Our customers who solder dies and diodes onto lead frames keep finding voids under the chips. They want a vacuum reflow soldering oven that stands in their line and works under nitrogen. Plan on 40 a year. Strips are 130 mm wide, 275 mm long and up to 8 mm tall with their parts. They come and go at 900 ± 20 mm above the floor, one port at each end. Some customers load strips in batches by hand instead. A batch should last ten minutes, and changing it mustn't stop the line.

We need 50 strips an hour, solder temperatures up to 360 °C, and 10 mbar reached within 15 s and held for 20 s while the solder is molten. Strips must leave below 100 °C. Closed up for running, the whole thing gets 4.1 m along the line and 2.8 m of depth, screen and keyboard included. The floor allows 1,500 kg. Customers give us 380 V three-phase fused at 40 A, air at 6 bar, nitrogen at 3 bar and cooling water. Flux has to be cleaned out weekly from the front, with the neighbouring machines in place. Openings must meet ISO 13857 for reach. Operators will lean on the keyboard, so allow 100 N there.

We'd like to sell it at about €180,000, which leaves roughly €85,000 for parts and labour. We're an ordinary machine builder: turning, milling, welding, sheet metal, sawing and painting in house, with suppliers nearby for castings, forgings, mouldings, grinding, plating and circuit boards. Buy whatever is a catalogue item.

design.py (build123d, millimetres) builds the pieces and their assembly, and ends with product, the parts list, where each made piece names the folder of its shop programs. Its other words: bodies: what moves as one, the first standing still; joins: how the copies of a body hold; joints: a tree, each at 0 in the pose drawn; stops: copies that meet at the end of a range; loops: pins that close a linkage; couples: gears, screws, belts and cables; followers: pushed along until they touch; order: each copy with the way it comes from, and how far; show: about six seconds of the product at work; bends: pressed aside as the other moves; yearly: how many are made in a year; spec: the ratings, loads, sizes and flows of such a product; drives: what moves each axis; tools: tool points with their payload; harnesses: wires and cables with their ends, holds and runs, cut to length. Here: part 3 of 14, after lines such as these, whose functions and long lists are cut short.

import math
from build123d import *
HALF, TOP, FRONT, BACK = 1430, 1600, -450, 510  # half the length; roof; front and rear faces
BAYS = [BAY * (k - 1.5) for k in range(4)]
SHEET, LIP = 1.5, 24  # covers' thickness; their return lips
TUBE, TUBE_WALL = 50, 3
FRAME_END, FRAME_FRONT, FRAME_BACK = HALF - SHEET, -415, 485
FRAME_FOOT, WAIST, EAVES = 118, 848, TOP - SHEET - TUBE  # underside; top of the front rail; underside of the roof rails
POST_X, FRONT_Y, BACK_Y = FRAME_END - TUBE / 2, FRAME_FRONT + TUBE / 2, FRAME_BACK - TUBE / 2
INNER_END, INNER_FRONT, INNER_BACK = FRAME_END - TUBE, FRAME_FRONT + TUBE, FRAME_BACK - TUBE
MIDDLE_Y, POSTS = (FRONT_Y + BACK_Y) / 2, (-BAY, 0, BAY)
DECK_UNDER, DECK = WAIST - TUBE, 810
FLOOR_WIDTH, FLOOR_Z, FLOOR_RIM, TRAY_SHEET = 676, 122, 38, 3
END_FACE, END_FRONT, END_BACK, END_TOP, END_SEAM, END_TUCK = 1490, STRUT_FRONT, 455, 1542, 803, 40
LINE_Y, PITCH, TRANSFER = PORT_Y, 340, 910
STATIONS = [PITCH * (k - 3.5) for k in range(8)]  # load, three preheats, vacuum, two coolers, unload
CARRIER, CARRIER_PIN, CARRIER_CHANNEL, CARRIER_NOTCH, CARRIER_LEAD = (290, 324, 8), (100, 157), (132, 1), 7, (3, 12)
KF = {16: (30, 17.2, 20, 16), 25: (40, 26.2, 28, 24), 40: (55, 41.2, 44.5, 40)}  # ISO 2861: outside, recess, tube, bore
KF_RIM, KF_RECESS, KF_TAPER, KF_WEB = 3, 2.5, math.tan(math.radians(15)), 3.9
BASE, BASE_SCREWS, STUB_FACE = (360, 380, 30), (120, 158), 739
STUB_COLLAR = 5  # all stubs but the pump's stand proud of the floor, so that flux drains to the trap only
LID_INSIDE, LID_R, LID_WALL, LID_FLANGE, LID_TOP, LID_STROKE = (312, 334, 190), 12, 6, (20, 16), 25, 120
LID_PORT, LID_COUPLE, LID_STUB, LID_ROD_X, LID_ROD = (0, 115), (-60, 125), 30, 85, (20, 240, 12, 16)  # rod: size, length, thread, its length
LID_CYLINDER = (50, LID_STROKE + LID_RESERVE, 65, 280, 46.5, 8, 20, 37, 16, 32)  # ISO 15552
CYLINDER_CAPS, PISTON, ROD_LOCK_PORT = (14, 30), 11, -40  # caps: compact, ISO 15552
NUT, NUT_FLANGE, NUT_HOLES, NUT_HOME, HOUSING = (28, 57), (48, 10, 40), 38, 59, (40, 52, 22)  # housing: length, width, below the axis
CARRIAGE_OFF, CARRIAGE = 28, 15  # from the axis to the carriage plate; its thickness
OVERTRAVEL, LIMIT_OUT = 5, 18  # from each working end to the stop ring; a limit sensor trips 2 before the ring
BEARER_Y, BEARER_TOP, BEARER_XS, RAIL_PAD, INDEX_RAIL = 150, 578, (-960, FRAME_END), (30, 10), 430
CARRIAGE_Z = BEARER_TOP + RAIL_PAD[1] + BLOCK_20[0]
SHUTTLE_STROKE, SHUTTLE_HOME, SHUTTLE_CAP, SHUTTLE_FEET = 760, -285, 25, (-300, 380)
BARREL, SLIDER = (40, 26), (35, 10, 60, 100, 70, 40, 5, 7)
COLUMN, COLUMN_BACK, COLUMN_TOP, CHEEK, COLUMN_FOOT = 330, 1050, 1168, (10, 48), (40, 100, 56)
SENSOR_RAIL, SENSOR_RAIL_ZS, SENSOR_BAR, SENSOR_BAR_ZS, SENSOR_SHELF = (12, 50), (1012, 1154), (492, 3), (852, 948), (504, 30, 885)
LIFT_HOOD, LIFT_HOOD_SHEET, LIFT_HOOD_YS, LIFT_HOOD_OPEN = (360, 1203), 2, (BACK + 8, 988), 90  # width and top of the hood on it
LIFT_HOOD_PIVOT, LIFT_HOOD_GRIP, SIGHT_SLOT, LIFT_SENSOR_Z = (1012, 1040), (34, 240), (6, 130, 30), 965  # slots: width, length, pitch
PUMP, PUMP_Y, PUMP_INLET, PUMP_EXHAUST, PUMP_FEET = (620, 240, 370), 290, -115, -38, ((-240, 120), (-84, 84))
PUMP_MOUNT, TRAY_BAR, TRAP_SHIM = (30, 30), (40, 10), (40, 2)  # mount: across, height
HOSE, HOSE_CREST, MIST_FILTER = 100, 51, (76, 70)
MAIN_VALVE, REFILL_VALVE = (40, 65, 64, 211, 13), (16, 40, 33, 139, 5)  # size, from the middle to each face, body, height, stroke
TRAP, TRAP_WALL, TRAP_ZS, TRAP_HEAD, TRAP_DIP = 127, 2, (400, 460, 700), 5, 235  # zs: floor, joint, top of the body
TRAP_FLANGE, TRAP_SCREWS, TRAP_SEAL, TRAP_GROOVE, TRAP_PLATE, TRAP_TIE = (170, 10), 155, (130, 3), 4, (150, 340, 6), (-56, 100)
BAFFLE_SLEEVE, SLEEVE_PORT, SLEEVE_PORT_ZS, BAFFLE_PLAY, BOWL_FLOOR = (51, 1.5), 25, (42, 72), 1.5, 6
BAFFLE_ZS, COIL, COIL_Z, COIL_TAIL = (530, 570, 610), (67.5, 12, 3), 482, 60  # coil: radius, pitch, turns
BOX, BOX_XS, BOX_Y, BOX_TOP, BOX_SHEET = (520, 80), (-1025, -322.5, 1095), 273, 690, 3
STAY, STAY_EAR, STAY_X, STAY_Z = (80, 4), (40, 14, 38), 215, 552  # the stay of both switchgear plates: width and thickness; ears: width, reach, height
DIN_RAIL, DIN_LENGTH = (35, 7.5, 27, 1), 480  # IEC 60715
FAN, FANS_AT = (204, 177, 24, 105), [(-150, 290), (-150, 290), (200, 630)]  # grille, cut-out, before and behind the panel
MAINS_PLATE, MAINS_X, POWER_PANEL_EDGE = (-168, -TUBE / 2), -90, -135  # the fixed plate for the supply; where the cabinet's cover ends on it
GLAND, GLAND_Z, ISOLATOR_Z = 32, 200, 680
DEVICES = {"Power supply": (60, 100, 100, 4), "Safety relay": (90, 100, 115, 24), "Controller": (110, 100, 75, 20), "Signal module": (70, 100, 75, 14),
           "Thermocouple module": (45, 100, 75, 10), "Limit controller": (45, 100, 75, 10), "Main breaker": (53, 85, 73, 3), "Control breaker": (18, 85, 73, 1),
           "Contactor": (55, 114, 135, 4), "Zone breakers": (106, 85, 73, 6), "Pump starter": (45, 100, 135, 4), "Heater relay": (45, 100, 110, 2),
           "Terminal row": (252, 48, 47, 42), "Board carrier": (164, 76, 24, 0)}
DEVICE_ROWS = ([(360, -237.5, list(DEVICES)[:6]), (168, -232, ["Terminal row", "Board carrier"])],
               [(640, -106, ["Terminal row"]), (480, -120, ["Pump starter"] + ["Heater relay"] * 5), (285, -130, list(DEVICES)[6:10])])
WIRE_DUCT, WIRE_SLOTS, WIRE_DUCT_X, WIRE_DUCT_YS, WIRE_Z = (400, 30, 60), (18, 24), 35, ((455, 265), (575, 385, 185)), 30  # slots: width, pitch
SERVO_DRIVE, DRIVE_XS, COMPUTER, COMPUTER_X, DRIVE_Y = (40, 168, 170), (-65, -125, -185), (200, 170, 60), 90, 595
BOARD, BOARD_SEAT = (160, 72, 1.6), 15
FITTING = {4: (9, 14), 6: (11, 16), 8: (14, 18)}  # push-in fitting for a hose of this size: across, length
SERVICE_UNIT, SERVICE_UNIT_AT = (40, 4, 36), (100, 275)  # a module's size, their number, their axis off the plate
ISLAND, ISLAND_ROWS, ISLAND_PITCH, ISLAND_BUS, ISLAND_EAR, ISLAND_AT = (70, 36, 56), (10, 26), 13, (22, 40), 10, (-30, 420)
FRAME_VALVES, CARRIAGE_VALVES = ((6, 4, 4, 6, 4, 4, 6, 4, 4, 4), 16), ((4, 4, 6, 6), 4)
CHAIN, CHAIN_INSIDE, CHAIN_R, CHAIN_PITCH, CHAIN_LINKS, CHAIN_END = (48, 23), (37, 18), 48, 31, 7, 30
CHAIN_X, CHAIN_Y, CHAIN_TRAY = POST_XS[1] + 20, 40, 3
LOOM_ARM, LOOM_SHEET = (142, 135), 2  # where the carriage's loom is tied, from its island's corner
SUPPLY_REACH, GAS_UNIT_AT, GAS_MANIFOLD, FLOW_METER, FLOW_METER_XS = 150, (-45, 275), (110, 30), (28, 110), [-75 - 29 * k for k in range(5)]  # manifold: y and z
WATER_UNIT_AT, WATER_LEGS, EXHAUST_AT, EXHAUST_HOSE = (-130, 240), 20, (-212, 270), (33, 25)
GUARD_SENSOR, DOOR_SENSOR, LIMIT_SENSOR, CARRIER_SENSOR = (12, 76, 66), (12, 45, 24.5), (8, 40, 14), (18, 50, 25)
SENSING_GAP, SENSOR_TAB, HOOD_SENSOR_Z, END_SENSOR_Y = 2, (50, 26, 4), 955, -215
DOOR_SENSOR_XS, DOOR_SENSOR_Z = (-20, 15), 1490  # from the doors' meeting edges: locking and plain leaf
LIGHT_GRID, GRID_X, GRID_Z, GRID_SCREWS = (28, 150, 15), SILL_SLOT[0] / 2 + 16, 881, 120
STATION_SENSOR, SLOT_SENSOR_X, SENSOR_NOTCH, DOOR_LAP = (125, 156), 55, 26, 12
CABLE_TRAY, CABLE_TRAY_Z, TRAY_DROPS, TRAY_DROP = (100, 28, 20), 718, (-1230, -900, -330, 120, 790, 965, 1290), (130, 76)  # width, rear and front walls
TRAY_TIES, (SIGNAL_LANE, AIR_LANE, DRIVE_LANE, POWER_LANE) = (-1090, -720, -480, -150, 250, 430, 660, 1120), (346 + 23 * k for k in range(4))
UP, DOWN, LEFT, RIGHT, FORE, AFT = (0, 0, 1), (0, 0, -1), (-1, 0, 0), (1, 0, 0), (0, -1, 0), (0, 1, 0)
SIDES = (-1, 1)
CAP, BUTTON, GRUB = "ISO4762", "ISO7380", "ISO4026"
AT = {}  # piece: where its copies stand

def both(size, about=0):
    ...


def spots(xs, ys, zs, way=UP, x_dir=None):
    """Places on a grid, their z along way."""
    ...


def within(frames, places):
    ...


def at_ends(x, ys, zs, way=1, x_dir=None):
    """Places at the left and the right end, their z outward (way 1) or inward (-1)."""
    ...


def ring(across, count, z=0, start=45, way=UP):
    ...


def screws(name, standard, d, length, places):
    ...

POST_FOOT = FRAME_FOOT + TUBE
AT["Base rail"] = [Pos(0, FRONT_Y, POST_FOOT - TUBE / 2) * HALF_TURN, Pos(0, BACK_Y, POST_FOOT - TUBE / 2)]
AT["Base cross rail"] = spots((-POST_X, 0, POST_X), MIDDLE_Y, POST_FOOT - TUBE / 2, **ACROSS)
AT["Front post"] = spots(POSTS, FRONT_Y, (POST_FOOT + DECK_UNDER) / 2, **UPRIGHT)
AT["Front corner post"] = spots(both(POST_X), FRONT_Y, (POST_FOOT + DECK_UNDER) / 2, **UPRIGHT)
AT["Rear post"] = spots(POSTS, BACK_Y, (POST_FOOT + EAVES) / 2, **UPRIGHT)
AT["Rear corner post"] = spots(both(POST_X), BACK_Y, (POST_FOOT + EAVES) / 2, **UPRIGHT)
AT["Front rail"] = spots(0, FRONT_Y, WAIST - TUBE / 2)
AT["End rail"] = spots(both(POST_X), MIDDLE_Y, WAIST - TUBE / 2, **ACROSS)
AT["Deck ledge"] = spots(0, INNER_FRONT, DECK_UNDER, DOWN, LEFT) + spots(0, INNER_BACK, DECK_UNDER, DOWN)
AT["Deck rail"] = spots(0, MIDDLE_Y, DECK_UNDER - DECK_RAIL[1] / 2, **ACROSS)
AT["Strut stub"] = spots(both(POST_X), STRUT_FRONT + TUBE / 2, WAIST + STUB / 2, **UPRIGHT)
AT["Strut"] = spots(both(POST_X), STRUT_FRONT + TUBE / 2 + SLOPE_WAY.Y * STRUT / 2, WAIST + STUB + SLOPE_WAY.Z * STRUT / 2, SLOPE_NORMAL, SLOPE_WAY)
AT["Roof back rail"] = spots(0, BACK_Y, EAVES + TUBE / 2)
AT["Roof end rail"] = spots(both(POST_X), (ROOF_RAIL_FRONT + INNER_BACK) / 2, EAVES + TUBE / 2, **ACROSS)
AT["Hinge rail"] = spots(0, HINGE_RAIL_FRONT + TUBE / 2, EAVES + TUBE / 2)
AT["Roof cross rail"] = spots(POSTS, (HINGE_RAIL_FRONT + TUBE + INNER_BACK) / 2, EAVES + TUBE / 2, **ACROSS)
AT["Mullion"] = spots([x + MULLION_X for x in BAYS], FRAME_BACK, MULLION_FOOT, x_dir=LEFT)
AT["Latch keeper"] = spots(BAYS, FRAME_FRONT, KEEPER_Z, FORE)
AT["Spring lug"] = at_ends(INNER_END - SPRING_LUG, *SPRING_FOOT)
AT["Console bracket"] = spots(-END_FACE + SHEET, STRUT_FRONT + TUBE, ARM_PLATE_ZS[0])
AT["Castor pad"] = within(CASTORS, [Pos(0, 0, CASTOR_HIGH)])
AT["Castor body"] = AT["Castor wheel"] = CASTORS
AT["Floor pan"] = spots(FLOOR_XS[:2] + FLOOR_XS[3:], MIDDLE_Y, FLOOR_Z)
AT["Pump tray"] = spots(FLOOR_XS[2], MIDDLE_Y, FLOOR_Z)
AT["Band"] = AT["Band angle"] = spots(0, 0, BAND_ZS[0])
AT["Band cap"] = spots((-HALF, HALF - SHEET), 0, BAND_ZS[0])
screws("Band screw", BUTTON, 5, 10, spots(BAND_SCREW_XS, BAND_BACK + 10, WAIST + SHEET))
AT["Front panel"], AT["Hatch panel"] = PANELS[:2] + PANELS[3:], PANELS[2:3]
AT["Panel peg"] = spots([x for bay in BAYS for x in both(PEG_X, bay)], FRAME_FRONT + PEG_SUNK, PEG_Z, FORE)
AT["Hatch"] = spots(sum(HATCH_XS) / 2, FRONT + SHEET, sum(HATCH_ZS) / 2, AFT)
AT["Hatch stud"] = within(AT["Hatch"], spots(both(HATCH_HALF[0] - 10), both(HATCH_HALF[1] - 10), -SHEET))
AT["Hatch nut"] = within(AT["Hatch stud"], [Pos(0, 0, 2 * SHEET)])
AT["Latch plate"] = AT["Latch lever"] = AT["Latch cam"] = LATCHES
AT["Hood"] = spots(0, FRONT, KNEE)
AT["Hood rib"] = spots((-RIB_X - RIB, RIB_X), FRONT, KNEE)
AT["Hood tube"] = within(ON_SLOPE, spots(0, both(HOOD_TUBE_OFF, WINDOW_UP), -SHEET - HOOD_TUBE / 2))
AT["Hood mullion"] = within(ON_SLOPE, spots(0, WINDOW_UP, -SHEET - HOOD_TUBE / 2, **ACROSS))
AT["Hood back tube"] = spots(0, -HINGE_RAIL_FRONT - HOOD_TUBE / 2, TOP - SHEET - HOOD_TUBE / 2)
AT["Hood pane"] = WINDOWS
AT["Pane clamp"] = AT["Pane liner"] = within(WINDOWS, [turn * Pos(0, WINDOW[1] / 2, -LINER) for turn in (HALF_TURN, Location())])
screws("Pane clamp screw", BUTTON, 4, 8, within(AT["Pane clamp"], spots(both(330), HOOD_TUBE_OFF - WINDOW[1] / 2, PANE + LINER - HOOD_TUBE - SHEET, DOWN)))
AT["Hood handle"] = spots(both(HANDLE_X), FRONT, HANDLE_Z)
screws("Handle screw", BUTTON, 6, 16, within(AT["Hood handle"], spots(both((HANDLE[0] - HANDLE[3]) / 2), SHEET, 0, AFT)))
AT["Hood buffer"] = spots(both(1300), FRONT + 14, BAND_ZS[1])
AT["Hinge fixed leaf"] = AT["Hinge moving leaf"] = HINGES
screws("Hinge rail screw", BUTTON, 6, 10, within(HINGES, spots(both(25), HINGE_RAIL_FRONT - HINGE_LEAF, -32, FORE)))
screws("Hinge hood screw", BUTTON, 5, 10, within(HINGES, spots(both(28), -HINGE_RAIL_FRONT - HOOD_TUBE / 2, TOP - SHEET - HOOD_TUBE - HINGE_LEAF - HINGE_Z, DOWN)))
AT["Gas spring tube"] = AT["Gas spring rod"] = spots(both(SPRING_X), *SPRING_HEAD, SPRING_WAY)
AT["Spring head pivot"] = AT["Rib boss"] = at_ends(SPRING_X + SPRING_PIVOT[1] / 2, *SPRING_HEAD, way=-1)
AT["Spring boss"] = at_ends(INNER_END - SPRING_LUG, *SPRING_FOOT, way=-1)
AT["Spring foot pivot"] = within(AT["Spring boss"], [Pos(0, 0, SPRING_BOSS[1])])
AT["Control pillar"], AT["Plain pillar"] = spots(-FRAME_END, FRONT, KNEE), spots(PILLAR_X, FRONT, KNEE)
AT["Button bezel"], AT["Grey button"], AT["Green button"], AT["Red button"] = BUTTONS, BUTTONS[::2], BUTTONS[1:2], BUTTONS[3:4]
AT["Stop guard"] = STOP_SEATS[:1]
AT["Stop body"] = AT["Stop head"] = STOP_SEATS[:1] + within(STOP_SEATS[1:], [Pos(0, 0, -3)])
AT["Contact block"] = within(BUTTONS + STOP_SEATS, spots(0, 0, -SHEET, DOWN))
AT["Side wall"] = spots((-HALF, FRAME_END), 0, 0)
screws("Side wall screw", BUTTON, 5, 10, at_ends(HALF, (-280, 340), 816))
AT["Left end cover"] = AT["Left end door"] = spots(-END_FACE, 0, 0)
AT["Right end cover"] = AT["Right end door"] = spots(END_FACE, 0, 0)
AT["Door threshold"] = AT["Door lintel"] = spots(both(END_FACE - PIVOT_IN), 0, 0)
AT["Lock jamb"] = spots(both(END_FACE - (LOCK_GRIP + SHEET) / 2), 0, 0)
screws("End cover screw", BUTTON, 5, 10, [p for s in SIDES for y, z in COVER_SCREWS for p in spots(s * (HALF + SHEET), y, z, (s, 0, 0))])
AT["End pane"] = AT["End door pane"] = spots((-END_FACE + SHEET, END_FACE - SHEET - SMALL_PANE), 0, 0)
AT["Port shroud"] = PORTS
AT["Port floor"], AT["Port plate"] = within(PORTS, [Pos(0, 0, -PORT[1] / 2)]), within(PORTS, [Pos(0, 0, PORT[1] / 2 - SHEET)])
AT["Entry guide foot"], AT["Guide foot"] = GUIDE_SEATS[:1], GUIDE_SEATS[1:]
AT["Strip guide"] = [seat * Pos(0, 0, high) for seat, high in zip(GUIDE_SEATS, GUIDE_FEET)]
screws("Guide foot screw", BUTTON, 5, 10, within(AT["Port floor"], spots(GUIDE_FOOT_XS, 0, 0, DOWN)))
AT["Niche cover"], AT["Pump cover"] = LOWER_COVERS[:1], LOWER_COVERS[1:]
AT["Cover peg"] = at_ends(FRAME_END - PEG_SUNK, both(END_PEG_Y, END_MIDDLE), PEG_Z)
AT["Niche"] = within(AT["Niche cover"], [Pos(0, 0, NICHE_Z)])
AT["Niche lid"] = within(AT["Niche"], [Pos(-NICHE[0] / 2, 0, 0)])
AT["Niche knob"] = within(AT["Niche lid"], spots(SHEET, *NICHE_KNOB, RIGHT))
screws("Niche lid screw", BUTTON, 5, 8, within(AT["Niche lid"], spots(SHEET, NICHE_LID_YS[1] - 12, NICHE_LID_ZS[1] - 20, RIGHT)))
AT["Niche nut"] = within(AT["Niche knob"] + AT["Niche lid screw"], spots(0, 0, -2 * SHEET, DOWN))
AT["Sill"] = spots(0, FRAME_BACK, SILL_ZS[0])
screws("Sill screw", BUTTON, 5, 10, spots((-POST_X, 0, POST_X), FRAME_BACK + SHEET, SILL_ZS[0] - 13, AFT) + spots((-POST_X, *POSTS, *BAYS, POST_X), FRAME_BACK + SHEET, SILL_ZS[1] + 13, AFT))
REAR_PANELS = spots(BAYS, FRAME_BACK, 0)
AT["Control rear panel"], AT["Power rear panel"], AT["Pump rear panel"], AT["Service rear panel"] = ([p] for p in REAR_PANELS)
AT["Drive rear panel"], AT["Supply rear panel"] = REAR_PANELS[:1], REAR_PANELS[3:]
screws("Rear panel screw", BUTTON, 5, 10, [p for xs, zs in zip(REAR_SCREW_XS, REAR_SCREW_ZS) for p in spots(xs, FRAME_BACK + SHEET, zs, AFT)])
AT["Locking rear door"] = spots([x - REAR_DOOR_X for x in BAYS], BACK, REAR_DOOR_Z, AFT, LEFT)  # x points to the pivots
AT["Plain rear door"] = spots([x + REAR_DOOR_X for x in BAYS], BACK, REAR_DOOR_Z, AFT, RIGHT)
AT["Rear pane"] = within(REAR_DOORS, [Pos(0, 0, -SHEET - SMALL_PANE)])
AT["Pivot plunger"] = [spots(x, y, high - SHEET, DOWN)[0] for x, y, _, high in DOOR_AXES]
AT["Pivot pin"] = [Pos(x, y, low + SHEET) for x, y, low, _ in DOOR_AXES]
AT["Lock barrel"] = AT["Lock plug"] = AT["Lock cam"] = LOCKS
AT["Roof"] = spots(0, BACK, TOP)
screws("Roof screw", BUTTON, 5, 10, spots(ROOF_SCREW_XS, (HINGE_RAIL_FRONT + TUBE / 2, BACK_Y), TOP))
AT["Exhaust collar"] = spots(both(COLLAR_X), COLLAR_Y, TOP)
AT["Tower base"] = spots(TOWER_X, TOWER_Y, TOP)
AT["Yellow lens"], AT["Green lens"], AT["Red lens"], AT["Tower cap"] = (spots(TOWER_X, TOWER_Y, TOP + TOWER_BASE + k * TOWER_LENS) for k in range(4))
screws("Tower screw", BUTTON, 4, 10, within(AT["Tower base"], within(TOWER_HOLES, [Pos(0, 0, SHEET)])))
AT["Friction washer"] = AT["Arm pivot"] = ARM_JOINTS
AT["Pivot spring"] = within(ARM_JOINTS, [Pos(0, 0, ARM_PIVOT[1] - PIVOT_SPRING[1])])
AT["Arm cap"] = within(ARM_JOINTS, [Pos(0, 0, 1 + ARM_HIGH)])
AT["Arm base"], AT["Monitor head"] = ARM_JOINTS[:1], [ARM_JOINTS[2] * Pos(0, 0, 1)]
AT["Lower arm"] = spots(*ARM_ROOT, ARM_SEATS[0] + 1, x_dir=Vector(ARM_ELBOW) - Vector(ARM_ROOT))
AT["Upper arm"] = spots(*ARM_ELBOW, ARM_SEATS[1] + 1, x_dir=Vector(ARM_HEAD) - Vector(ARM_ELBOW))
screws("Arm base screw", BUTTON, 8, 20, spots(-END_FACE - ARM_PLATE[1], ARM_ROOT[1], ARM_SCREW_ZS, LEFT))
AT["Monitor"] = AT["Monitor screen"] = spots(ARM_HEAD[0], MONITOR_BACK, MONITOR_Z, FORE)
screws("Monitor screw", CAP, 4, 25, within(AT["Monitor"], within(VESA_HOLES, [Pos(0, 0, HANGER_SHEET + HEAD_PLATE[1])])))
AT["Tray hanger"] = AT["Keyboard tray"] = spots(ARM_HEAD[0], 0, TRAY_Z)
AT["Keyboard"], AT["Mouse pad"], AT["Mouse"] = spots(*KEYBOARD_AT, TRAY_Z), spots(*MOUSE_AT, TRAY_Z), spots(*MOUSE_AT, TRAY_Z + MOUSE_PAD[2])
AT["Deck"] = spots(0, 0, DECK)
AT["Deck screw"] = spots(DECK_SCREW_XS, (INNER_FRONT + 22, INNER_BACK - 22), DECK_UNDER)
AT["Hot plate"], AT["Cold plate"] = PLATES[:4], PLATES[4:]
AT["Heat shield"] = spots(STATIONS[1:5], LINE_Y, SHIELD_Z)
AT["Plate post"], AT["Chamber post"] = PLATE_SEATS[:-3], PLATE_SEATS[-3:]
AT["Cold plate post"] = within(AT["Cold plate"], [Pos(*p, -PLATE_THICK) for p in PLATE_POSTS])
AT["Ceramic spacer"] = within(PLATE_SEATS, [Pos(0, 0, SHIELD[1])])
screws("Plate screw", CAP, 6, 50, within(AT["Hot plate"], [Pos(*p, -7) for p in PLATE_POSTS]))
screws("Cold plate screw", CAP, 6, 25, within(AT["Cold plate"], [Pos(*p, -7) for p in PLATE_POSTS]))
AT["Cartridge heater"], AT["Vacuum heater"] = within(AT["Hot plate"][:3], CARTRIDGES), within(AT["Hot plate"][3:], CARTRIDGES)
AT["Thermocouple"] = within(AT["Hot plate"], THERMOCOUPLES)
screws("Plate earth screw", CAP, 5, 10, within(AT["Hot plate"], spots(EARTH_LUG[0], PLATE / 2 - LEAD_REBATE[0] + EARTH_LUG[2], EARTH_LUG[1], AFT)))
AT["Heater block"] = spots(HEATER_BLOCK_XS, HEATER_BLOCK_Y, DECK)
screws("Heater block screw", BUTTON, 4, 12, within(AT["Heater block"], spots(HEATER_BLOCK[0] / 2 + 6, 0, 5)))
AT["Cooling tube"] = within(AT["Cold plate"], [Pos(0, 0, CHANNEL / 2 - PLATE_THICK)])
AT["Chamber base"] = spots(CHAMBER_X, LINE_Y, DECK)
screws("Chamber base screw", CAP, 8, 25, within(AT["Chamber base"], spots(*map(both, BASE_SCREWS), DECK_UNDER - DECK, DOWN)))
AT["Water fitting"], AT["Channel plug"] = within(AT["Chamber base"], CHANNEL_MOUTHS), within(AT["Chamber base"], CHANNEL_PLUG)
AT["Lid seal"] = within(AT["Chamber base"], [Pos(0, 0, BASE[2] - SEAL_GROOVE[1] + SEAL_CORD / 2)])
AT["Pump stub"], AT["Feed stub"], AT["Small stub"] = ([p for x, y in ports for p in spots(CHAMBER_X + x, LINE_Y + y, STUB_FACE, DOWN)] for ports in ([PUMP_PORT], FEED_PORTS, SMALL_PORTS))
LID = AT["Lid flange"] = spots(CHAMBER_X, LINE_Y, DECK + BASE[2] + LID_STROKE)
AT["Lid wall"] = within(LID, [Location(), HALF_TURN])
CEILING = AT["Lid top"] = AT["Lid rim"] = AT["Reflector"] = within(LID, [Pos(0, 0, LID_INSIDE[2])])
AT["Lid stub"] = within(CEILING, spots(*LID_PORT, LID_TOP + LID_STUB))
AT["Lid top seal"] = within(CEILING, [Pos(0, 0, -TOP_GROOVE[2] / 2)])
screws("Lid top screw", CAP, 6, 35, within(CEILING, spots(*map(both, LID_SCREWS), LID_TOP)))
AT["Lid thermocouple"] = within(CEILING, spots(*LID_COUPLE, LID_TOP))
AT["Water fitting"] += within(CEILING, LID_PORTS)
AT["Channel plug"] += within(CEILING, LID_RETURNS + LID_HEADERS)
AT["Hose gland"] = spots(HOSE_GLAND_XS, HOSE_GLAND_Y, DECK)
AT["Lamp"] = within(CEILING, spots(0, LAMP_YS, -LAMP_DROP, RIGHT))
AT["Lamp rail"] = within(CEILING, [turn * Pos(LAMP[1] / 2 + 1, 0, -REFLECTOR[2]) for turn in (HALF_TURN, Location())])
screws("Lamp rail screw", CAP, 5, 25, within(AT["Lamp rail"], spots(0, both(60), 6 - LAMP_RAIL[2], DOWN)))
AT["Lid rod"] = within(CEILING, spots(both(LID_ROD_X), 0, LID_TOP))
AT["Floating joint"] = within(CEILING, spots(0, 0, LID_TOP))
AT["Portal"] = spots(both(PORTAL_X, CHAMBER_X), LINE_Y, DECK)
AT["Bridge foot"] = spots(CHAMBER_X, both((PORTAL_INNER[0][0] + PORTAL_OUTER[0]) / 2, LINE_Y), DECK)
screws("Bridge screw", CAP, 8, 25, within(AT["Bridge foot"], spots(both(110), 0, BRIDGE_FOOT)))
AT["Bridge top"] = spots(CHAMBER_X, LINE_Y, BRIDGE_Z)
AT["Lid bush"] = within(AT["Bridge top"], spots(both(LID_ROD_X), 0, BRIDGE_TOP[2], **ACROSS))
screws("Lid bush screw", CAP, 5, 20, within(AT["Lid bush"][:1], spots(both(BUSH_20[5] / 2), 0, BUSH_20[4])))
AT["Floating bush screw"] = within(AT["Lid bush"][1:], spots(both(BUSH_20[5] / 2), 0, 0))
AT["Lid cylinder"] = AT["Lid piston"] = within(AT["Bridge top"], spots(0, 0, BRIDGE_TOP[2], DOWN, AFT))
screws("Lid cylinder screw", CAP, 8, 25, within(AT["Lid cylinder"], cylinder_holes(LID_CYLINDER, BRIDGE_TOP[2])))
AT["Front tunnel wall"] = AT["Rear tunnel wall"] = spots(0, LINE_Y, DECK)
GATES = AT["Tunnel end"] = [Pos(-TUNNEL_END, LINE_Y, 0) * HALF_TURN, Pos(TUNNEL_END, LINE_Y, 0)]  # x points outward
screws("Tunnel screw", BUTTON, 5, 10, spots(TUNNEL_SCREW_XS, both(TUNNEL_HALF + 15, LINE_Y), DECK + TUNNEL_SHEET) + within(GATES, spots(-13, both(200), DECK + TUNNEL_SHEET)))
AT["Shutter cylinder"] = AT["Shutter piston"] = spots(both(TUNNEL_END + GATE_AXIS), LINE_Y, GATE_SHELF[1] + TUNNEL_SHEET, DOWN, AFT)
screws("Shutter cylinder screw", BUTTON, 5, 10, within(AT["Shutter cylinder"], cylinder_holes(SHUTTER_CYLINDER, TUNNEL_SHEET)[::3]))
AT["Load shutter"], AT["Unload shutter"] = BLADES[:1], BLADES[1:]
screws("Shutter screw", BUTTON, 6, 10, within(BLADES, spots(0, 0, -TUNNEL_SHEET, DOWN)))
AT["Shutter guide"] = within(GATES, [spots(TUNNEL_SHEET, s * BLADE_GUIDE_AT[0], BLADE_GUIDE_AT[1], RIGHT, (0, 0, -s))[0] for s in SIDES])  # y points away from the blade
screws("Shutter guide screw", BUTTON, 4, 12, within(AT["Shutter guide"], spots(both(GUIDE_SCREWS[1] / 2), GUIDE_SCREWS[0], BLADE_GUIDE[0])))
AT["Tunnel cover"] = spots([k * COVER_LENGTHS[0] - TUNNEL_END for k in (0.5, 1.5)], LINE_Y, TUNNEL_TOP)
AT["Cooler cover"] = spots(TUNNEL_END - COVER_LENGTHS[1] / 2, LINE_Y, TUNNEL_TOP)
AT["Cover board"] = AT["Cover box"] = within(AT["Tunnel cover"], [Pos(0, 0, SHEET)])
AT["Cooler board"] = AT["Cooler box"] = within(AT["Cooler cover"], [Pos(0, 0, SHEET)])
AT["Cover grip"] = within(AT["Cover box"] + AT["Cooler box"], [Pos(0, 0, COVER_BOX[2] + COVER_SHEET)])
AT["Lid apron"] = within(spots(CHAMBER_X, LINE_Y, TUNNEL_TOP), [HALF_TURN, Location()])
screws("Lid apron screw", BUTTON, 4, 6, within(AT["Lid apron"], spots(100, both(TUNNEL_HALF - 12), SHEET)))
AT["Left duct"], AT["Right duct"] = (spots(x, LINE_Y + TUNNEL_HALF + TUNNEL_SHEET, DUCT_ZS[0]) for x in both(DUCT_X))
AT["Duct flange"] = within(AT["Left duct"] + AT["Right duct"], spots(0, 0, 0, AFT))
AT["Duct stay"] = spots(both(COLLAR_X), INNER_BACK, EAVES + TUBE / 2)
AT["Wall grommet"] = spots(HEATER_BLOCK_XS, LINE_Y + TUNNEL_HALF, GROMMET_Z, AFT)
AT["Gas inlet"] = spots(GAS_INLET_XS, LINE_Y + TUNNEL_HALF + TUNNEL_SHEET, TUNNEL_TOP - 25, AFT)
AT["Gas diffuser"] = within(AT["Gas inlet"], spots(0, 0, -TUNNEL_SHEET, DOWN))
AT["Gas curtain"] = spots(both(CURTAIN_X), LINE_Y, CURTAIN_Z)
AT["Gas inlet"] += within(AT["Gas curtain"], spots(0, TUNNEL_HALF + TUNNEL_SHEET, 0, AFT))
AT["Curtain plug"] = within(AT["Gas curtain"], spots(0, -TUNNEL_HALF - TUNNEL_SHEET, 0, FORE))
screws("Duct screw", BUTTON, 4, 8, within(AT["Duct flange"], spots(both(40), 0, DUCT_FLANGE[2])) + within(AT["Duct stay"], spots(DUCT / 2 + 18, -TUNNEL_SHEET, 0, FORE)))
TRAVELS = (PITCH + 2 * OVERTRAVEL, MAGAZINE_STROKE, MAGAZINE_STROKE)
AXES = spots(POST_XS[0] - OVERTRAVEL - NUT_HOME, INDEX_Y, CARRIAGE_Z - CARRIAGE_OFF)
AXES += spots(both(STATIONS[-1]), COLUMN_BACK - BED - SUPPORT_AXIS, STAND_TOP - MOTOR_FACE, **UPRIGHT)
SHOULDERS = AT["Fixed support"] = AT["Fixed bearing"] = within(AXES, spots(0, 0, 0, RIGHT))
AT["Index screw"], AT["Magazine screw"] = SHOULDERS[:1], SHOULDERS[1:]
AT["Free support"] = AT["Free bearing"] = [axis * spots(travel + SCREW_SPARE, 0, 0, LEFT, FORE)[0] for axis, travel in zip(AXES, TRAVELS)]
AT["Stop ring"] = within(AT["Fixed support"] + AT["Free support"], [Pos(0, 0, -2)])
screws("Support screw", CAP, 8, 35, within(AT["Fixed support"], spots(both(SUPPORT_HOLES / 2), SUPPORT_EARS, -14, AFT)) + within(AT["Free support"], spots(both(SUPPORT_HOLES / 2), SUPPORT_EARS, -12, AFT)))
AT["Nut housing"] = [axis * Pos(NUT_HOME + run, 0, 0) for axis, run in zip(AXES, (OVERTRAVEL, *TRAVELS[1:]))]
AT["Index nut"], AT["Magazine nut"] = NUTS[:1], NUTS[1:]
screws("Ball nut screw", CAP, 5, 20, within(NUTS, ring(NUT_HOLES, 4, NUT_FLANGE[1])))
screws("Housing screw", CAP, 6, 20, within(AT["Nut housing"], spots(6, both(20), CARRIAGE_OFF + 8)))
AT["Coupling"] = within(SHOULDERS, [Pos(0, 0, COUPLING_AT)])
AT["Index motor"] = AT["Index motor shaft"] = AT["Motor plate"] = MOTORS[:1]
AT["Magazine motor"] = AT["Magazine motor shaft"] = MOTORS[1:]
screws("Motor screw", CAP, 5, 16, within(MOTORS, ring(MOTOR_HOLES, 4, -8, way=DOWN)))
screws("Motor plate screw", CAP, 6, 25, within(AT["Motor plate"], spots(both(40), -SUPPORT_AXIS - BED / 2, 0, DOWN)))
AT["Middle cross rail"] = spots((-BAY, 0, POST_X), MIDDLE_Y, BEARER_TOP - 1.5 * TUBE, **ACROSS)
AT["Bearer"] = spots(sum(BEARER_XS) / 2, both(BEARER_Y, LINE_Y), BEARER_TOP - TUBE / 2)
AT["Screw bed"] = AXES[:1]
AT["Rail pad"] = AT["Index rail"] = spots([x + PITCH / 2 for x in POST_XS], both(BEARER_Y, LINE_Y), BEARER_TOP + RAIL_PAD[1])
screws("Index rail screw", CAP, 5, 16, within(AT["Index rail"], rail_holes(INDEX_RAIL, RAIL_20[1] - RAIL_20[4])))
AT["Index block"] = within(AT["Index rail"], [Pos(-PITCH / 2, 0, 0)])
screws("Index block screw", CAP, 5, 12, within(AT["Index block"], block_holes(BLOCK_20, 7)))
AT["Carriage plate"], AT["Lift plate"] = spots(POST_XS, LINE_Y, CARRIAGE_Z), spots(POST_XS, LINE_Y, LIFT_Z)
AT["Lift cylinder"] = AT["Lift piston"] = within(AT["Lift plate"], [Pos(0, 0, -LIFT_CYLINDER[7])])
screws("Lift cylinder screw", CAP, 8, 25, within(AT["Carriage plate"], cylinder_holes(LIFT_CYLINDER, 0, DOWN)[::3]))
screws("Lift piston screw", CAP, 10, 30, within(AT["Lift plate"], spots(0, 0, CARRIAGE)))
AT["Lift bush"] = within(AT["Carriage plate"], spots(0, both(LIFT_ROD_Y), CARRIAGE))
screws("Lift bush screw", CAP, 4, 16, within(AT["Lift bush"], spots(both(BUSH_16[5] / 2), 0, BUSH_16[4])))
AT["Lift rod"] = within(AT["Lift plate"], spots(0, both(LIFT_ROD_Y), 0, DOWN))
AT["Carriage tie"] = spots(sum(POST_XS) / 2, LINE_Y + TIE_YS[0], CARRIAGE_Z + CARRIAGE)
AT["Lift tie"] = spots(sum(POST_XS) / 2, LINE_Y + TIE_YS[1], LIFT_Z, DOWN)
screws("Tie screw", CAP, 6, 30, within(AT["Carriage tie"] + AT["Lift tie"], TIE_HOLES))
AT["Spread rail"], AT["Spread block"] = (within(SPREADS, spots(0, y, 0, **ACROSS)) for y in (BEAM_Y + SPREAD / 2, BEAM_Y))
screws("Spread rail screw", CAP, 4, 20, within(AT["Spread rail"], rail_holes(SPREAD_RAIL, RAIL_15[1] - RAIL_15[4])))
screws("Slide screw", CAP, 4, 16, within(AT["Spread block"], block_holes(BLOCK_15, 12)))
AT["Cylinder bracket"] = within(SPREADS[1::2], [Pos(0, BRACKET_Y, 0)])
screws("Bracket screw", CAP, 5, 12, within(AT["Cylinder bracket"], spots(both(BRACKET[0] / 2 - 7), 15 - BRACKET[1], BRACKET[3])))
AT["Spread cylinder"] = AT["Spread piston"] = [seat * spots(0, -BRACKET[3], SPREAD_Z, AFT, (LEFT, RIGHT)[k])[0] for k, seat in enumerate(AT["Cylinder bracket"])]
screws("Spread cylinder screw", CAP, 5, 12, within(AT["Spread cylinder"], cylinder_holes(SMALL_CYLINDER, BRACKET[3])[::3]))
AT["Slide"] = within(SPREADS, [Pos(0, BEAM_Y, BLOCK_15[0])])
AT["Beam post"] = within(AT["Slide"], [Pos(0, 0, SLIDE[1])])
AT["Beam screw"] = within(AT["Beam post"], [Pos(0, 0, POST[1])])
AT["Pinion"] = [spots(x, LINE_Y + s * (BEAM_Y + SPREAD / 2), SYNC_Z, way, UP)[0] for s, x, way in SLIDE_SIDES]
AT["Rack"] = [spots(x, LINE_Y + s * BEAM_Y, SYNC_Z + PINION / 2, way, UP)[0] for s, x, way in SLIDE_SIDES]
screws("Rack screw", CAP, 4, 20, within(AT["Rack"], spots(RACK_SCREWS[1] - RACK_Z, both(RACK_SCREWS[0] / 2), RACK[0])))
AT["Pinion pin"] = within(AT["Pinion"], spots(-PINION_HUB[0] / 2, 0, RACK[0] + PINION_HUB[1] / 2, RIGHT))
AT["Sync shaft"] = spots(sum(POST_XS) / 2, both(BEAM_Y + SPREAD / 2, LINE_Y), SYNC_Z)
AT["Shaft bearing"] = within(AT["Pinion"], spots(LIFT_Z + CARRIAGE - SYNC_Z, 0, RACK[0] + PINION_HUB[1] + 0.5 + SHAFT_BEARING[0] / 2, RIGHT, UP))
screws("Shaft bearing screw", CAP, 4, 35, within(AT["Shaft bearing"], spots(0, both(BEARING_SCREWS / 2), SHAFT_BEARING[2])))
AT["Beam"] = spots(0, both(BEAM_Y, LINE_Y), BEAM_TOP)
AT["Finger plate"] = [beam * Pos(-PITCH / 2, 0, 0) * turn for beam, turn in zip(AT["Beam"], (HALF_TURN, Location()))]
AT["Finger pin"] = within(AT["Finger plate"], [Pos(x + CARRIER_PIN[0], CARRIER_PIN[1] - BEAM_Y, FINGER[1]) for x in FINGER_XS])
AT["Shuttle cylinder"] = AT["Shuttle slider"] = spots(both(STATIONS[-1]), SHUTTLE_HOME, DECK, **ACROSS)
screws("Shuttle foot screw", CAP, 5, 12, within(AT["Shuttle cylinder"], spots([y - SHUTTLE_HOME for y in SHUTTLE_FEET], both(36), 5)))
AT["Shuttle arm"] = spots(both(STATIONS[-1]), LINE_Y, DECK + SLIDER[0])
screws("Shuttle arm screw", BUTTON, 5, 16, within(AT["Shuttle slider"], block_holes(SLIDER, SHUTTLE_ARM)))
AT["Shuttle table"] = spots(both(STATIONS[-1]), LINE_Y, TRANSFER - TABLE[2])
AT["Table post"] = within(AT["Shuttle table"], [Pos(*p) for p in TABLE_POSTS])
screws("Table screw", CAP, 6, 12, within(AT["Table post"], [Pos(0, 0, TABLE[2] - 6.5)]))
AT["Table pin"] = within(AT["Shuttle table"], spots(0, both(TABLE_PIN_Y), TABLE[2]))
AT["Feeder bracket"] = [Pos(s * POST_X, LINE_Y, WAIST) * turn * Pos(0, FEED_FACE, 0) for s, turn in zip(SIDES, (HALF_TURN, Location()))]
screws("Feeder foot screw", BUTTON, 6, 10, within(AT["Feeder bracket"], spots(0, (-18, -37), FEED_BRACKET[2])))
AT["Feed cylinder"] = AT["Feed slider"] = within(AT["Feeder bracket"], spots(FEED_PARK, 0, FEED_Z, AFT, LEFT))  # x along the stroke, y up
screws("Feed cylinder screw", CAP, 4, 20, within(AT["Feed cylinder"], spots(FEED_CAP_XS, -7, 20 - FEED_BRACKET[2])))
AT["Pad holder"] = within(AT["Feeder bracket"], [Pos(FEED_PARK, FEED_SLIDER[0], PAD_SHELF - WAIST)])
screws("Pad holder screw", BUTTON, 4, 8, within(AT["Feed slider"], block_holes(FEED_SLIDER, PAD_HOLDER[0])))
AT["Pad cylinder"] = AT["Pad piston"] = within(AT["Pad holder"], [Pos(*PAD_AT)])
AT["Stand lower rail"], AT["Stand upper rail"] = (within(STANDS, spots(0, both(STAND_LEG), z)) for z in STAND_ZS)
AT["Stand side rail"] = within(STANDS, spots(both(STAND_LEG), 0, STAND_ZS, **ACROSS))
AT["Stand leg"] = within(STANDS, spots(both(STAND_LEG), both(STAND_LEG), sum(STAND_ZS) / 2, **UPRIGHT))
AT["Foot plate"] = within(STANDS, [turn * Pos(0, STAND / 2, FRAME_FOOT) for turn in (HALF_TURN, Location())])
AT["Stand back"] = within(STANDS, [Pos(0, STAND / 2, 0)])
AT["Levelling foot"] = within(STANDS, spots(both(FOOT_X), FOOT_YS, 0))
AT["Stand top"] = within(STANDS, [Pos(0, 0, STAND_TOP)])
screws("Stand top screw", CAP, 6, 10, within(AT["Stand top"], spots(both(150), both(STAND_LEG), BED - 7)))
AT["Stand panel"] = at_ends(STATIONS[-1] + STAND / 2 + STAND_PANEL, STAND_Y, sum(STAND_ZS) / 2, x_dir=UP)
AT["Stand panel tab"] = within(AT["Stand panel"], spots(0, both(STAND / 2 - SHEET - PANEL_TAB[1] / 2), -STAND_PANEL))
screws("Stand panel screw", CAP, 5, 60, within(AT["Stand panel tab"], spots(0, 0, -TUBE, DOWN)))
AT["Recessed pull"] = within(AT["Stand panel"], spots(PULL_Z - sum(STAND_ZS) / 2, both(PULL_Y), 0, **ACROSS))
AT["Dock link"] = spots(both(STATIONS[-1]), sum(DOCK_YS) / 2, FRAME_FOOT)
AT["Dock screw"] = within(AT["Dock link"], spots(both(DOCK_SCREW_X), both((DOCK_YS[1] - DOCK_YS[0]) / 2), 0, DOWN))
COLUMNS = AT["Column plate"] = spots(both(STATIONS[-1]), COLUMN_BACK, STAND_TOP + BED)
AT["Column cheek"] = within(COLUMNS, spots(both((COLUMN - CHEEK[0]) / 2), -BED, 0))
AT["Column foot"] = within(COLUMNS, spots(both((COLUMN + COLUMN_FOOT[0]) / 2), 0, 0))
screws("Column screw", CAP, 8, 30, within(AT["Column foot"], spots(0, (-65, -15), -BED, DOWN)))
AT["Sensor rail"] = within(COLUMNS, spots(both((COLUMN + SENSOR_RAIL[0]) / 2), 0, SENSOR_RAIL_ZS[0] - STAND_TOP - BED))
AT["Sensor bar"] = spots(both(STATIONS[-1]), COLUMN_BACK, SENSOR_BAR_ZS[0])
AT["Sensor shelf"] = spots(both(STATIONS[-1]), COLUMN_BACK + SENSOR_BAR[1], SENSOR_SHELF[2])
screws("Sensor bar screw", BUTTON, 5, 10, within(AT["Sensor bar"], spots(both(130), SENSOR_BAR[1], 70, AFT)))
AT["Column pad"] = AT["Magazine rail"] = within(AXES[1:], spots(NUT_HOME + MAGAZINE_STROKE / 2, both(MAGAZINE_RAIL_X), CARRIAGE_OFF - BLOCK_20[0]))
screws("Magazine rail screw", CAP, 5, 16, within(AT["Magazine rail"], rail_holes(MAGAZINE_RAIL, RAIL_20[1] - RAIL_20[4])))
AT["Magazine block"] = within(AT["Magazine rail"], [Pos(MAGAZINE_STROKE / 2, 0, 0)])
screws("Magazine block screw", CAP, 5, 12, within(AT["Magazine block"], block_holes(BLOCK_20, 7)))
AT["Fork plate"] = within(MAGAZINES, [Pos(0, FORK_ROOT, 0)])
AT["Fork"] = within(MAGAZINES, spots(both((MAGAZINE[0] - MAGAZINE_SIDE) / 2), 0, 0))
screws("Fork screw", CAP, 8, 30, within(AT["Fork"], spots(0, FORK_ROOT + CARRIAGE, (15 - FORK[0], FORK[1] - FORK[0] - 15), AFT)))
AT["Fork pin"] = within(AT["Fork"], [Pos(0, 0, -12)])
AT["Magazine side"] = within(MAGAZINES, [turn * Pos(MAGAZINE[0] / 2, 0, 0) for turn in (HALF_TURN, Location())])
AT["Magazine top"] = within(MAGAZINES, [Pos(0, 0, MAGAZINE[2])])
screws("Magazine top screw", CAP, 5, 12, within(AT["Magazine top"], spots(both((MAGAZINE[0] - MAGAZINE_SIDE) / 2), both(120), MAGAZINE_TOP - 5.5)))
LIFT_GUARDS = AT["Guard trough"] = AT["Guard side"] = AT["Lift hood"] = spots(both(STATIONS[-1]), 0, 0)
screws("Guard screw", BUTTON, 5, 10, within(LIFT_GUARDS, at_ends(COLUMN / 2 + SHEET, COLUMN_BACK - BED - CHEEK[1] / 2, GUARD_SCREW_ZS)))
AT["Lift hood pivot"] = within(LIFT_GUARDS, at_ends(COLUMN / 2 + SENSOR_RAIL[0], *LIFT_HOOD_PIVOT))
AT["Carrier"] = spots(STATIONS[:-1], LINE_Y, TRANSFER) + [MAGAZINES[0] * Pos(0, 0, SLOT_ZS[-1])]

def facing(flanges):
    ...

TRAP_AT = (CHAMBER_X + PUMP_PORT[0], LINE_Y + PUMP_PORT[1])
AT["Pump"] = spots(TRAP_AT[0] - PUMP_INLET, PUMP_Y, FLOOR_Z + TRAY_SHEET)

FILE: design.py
screws("Pump screw", CAP, 8, 16, within(AT["Pump"], spots(*PUMP_FEET, PUMP_MOUNT[1] + 8)))
AT["Pump mount"] = within(AT["Pump"], spots(*PUMP_FEET, 0))
AT["Tray bar"] = within(AT["Pump"], spots(PUMP_FEET[0], MIDDLE_Y - PUMP_Y, -TRAY_SHEET))
PUMP_FLANGE = spots(PUMP_INLET, 0, PUMP[2], x_dir=LEFT)
PUMP_OUTLET, PUMP_GLAND = spots(PUMP_EXHAUST + MIST_FILTER[0] / 2 + 25, 0, PUMP[2] + MIST_FILTER[1], RIGHT), spots(245, 20, 290)
AT["Bellows"] = facing(within(AT["Pump"], PUMP_FLANGE))
VALVE_Z = FLOOR_Z + TRAY_SHEET + PUMP[2] + HOSE + 2 * KF_WEB + MAIN_VALVE[1]
AT["Main valve"] = AT["Main valve plate"] = spots(TRAP_AT[0], PUMP_Y, VALVE_Z, AFT, DOWN)
AT["Refill valve"] = AT["Refill valve plate"] = within(AT["Small stub"][2:], [Pos(0, 0, KF_WEB + REFILL_VALVE[1])])
AT["Trap inlet"], AT["Trap outlet"] = facing(AT["Pump stub"]), spots(TRAP_AT[0], PUMP_Y - MAIN_VALVE[1] - KF_WEB, VALVE_Z, AFT, UP)
AT["Trap body"] = AT["Trap flange"] = AT["Trap bowl"] = spots(*TRAP_AT, TRAP_ZS[1])
AT["Trap head"], AT["Trap plate"] = spots(*TRAP_AT, TRAP_ZS[2]), spots(*TRAP_AT, BEARER_TOP + TRAP_SHIM[1])
AT["Trap shim"] = spots(TRAP_AT[0], both(BEARER_Y, LINE_Y), BEARER_TOP)
AT["Trap baffle"] = [Pos(*TRAP_AT, z) * Rot(0, 0, 180 * k) for k, z in enumerate(BAFFLE_ZS)]
AT["Baffle sleeve"] = spots(*TRAP_AT, TRAP_ZS[0] + BOWL_FLOOR)
AT["Trap seal"] = within(AT["Trap bowl"], [Pos(0, 0, -0.4 * TRAP_SEAL[1])])
AT["Trap coil"] = spots(*TRAP_AT, COIL_Z)
screws("Trap bowl screw", CAP, 6, 20, within(AT["Trap bowl"], ring(TRAP_SCREWS, 4, -TRAP_FLANGE[1], way=DOWN)))
screws("Trap plate screw", BUTTON, 6, 16, within(AT["Trap plate"], spots(both(55), both(BEARER_Y), TRAP_PLATE[2])))
AT["Power feedthrough"], AT["Sensor feedthrough"], AT["Lamp feedthrough"] = ([p] for p in facing(AT["Feed stub"] + AT["Lid stub"]))
AT["Vacuum gauge"], AT["Relief valve"] = ([p] for p in facing(AT["Small stub"][:2]))
BASE_STUB = DECK + BASE[2] - STUB_FACE
STUBS = {"Pump stub": (40, BASE_STUB), "Feed stub": (25, BASE_STUB + STUB_COLLAR), "Small stub": (16, BASE_STUB + STUB_COLLAR), "Lid stub": (25, LID_TOP + LID_STUB),  # size, length
         "Trap inlet": (40, TRAP_DIP), "Trap outlet": (40, round(AT["Trap outlet"][0].position.Y - TRAP_AT[1] - TRAP / 2 + 8))}
KF_MIDDLE = [Pos(0, 0, KF_WEB / 2)]
AT["Large ring"] = AT["Large clamp"] = AT["Large clamp jaw"] = within(within(AT["Pump"], PUMP_FLANGE) + within(AT["Bellows"], spots(0, 0, -HOSE, DOWN)) + AT["Trap outlet"] + AT["Trap inlet"], KF_MIDDLE)
AT["Middle ring"] = AT["Middle clamp"] = AT["Middle clamp jaw"] = within(AT["Feed stub"] + AT["Lid stub"], KF_MIDDLE)
AT["Small ring"] = AT["Small clamp"] = AT["Small clamp jaw"] = within(AT["Small stub"], KF_MIDDLE)

# ---- Places: cabinets; on a mounting plate x runs to the machine's left, y up and z to the rear
AT["Control plate"], AT["Power plate"], AT["Service plate"] = (spots(x, BOX_Y, 0, AFT, LEFT) for x in BOX_XS)
screws("Plate foot screw", BUTTON, 5, 10, within(AT["Control plate"] + AT["Power plate"] + AT["Service plate"], [p for x, z in ((-220, 60), (220, 20)) for p in spots(x, FLOOR_Z + SHEET + BOX_SHEET, z, AFT)]))
AT["Floor nut"] = within(AT["Plate foot screw"], spots(0, 0, -SHEET - BOX_SHEET, DOWN))
AT["Plate stay"], STAY_XS = spots(0, BOX_Y - BOX_SHEET, BEARER_TOP - TUBE), [x for middle in BOX_XS[:2] for x in both(STAY_X, middle)]
screws("Stay screw", BUTTON, 6, 10, spots(STAY_XS, BOX_Y, STAY_Z, AFT))
CABINETS = AT["Control plate"] + AT["Power plate"]
AT["Device rail"] = [plate * Pos(0, y, 0) for plate, rows in zip(CABINETS, DEVICE_ROWS) for y, _, _ in rows]
screws("Device rail screw", BUTTON, 4, 6, within(AT["Device rail"], spots(both(DIN_LENGTH / 2 - 15), 0, DIN_RAIL[3])))
for rail_at, (_, first, row) in zip(AT["Device rail"], sum(DEVICE_ROWS, [])):
    for k, name in enumerate(row):
        AT.setdefault(name, []).append(rail_at * Pos(first + sum(DEVICES[d][0] + 2 for d in row[:k]), 0, DIN_RAIL[1]))
AT["Driver board"] = within(AT["Board carrier"], [Pos(DEVICES["Board carrier"][0] / 2, 0, BOARD_SEAT)])
AT["Wiring duct"] = [plate * Pos(s * WIRE_DUCT_X, y, 0) for plate, s, ys in zip(CABINETS, SIDES, WIRE_DUCT_YS) for y in ys]
WIRE_SLOT_XS, DUCT_RIVETS = [WIRE_SLOTS[1] * (k - 7.5) for k in range(16)], spots((-160, 0, 160), 0, 0)
screws("Earth screw", CAP, 6, 10, spots(-TUBE / 2 - 2, BACK_Y, 400, LEFT) + spots(-80, SIGNAL_LANE - 40, DECK_UNDER - 2, DOWN))  # frame and deck
AT["Servo drive"], AT["Computer"] = within(AT["Control plate"], spots(DRIVE_XS, DRIVE_Y, 0)), within(AT["Control plate"], spots(COMPUTER_X, DRIVE_Y, 0))
DRIVE_OUTPUTS = spots(0, SERVO_DRIVE[1] / 2 - 11, (130, 105, 80), AFT)  # motor, encoder, sensors
DRIVE_SUPPLY, DRIVE_BUS = spots(0, 11 - SERVO_DRIVE[1] / 2, 92, FORE, UP), spots((10, -10), 11 - SERVO_DRIVE[1] / 2, 145, FORE)
CONTROLLER_PORTS = spots((12.5, 36.5, 60.5), DEVICES["Controller"][1] / 2, WIRE_Z - DIN_RAIL[1], AFT)  # drives, computer, valve islands
COMPUTER_PORTS = spots((-60, -20), 11 - COMPUTER[1] / 2, WIRE_Z, FORE) + spots(70, COMPUTER[1] / 2 - 11, 40, AFT)  # supply, network, monitor
screws("Device screw", BUTTON, 4, 8, within(AT["Servo drive"] + AT["Computer"], spots(0, both(79), 3)))
AT["Filter fan"] = [panel * spots(x, SHEET, z, AFT, LEFT)[0] for panel, (x, z) in zip(REAR_PANELS, FANS_AT)]
AT["Mains plate"] = spots(0, FRAME_BACK, POST_FOOT)
AT["Isolator plate"] = AT["Isolator knob"] = spots(MAINS_X, FRAME_BACK, ISOLATOR_Z, AFT)
AT["Mains gland"] = spots(MAINS_X, FRAME_BACK, GLAND_Z, AFT)
AT["Isolator"], AT["Gland nut"] = (within(AT[front], spots(0, 0, -BOX_SHEET, DOWN)) for front in ("Isolator plate", "Mains gland"))
ISOLATOR_TERMINALS = spots((-16, 0, 16), -32, (28, 52), FORE)  # line and load


def terminals(name, side):
    """A device's wire entries: above (1), below (-1) or in its front (0)."""
    wide, high, deep, count = DEVICES[name]
    xs = [wide * (k + 0.5) / count for k in range(count)]
    return spots(xs, side * high / 2, WIRE_Z - DIN_RAIL[1], (0, side, 0)) if side else spots(xs, 0, deep - 5)


# ---- Places: air, gas and water
def island_xs(valves):
    """Along a valve island: its columns of inputs, its valves, its supply plate, its bus node, and its far end."""
    hoses, inputs = valves
    xs = [ISLAND_PITCH * (k + 0.5) for k in range(inputs // 2 + len(hoses))]
    end = ISLAND_PITCH * len(xs) + 16 + ISLAND_BUS[0]
    return xs[:inputs // 2], xs[inputs // 2:], end - ISLAND_BUS[0] - 8, end - ISLAND_BUS[0] / 2, end


def island_inputs(valves):
    return spots(island_xs(valves)[0], ISLAND[0] / 2 + 4, ISLAND_ROWS, AFT)


def island_outlets(valves):
    return [p for x, hose in zip(island_xs(valves)[1], valves[0]) for p in spots(x, ISLAND[0] / 2 + FITTING[hose][1], ISLAND_ROWS, AFT)]


def island_feed(valves, side=1, hose=6):
    """The mouths for air and for the bus, which brings 24 V too."""
    air, bus = island_xs(valves)[2:4]
    return spots(air, side * (ISLAND[0] / 2 + FITTING[hose][1]), ISLAND_ROWS[1], (0, side, 0)) + spots(bus, side * (ISLAND[0] / 2 + 4), ISLAND_BUS[1], (0, side, 0))


ROD_LOCK = spots(LID_CYLINDER[2] / 2 + FITTING[4][1], 0, ROD_LOCK_PORT, RIGHT)
ZONE_SOCKET = spots(island_xs(FRAME_VALVES)[3], -ISLAND[0] / 2 - 4, ISLAND_ROWS[0] + 6, FORE)  # each shuttle's valve has a supply of its own, from the safety relay
SHUTTLE_PORTS = spots(-(SLIDER[3] + SHUTTLE_CAP) / 2, SLIDER[2] / 2 + FITTING[6][1], (9, 24), AFT)
SHUTTLE_SWITCHES = spots((20, SHUTTLE_STROKE - 20), BARREL[0] / 2 + 5, 4.5, AFT)
MAIN_PILOTS = spots(both(7), MAIN_VALVE[2] / 2 + FITTING[4][1], 2 * KF[40][3], AFT)  # soft and full stage
REFILL_PILOT = spots(-REFILL_VALVE[2] / 2 - FITTING[4][1], 0, 2 * KF[16][3], LEFT)
REFILL_GAS = spots(-REFILL_VALVE[2] / 2 - FITTING[6][1], 0, 0, LEFT)
SERVICE_HALF = SERVICE_UNIT[0] * SERVICE_UNIT[1] / 2
AIR_INLET, AIR_OUTLET = spots(-SERVICE_HALF - 12, 0, SUPPLY_REACH), spots(SERVICE_HALF + 12, 10 + FITTING[8][1], SERVICE_UNIT[2], AFT)
DUMP_SOCKET, PRESSURE_SOCKET = (spots(k * SERVICE_UNIT[0], 38, SERVICE_UNIT[2] + 19) for k in (0.5, 1.5))
AT["Service unit"], AT["Valve island"] = (within(AT["Service plate"], [Pos(*at)]) for at in (SERVICE_UNIT_AT, ISLAND_AT))
AT["Carriage island"] = AT["Loom arm"] = within(AT["Carriage plate"][1:], spots(0, 162, CARRIAGE + LOOM_SHEET, x_dir=FORE))
screws("Island screw", BUTTON, 4, 12, [p for name, valves in (("Valve island", FRAME_VALVES), ("Carriage island", CARRIAGE_VALVES))
                                       for p in within(AT[name], spots((-ISLAND_EAR / 2, island_xs(valves)[-1] + ISLAND_EAR / 2), 0, 4))])
CHAIN_HIGH = 2 * CHAIN_R + CHAIN[1]
CHAIN_ANCHOR = (CHAIN_LINKS - 1) * CHAIN_PITCH
AT["Drag chain"] = AT["Chain bracket"] = AT["Chain tray"] = spots(CHAIN_X, CHAIN_Y, CARRIAGE_Z - 1 - CHAIN_HIGH)
screws("Chain screw", BUTTON, 4, 10, within(AT["Drag chain"], spots(CHAIN_ANCHOR + CHAIN_END / 2, both(14), 2.5) + spots(CHAIN_END / 2, both(14), CHAIN_HIGH - 2.5, DOWN)))
AT["Gas unit"], AT["Water unit"], AT["Exhaust connector"] = (within(AT["Service plate"], [Pos(*at)]) for at in (GAS_UNIT_AT, WATER_UNIT_AT, EXHAUST_AT))
GAS_OUTLETS = spots(FLOW_METER_XS, GAS_MANIFOLD[0] + FLOW_METER[1] + FITTING[6][1], GAS_MANIFOLD[1], AFT)
GAS_SOCKET = spots(-38, GAS_MANIFOLD[0] + 36, GAS_MANIFOLD[1] + 19)
WATER_MOUTHS, WATER_SOCKETS = spots(both(WATER_LEGS), 0, -FITTING[8][1], DOWN), spots(both(WATER_LEGS), 54, 45, AFT)  # return and supply
screws("Service unit screw", BUTTON, 5, 8, within(AT["Service unit"], spots(both(SERVICE_UNIT[0]), -34, 3)) + within(AT["Gas unit"], spots((-130, -35), GAS_MANIFOLD[0] - 22, 3))
       + within(AT["Water unit"], spots(both(WATER_LEGS + 28), 0, 3)))

# ---- Places: sensors and cable ways; a sensor looks along its z
AT["Guard sensor"] = (spots(SENSOR_TAB[0] - INNER_END, FRONT + SHEET + SENSING_GAP, HOOD_SENSOR_Z, FORE, LEFT)
                      + at_ends(END_FACE - SHEET - SENSING_GAP, END_SENSOR_Y, WAIST + SENSOR_TAB[0], x_dir=DOWN)
                      + [spots(s * (INNER_END - SENSOR_TAB[0]), LIFT_HOOD_YS[0] - SENSING_GAP, LIFT_SENSOR_Z, AFT, (s, 0, 0))[0] for s in SIDES])  # hood, end doors and lift hoods
AT["Sensor tab"] = within(AT["Guard sensor"], [Pos(0, 0, -GUARD_SENSOR[2])])
AT["Door sensor"] = spots([bay + x for bay in BAYS for x in DOOR_SENSOR_XS], BACK - SHEET - SENSING_GAP, DOOR_SENSOR_Z, AFT, LEFT)  # each leaf has its own
AT["Hood flag"] = spots(both(INNER_END - SENSOR_TAB[0]), LIFT_HOOD_YS[0], LIFT_SENSOR_Z)
AT["Grid receiver"], AT["Grid sender"] = ([spots(s * (STATIONS[-1] + out * GRID_X), BACK - SHEET, GRID_Z, FORE, (-s * out, 0, 0))[0] for s in SIDES] for out in (1, -1))  # x points across the slot
GRID_HOLES, GRID_SOCKET = spots(0, both(GRID_SCREWS / 2), 0, DOWN), spots(0, 0, LIGHT_GRID[2] + 4)
screws("Grid screw", BUTTON, 4, 8, within(AT["Grid receiver"] + AT["Grid sender"], within(GRID_HOLES, [Pos(0, 0, SHEET)])))
AT["Limit sensor"] = [axis * Pos(x, 0, -HOUSING[2] - 1) for axis, travel in zip(AXES, TRAVELS) for x in (NUT_HOME - LIMIT_OUT, NUT_HOME + travel + LIMIT_OUT)]
AT["Carrier sensor"] = (spots(both(STATIONS[-1] + STATION_SENSOR[0]), LINE_Y + STATION_SENSOR[1], DECK_UNDER + CARRIER_SENSOR[2])  # end stations, then magazines
                        + spots(both(STATIONS[-1], SLOT_SENSOR_X), COLUMN_BACK + SENSOR_BAR[1] - CARRIER_SENSOR[2], TRANSFER + CARRIER[2] / 2, FORE))
AT["Cable tray"] = spots(0, 0, CABLE_TRAY_Z)
screws("Cable tray screw", BUTTON, 5, 10, spots((-POST_X, *POSTS, POST_X), INNER_BACK - SHEET, CABLE_TRAY_Z + CABLE_TRAY[1] - 8, FORE))
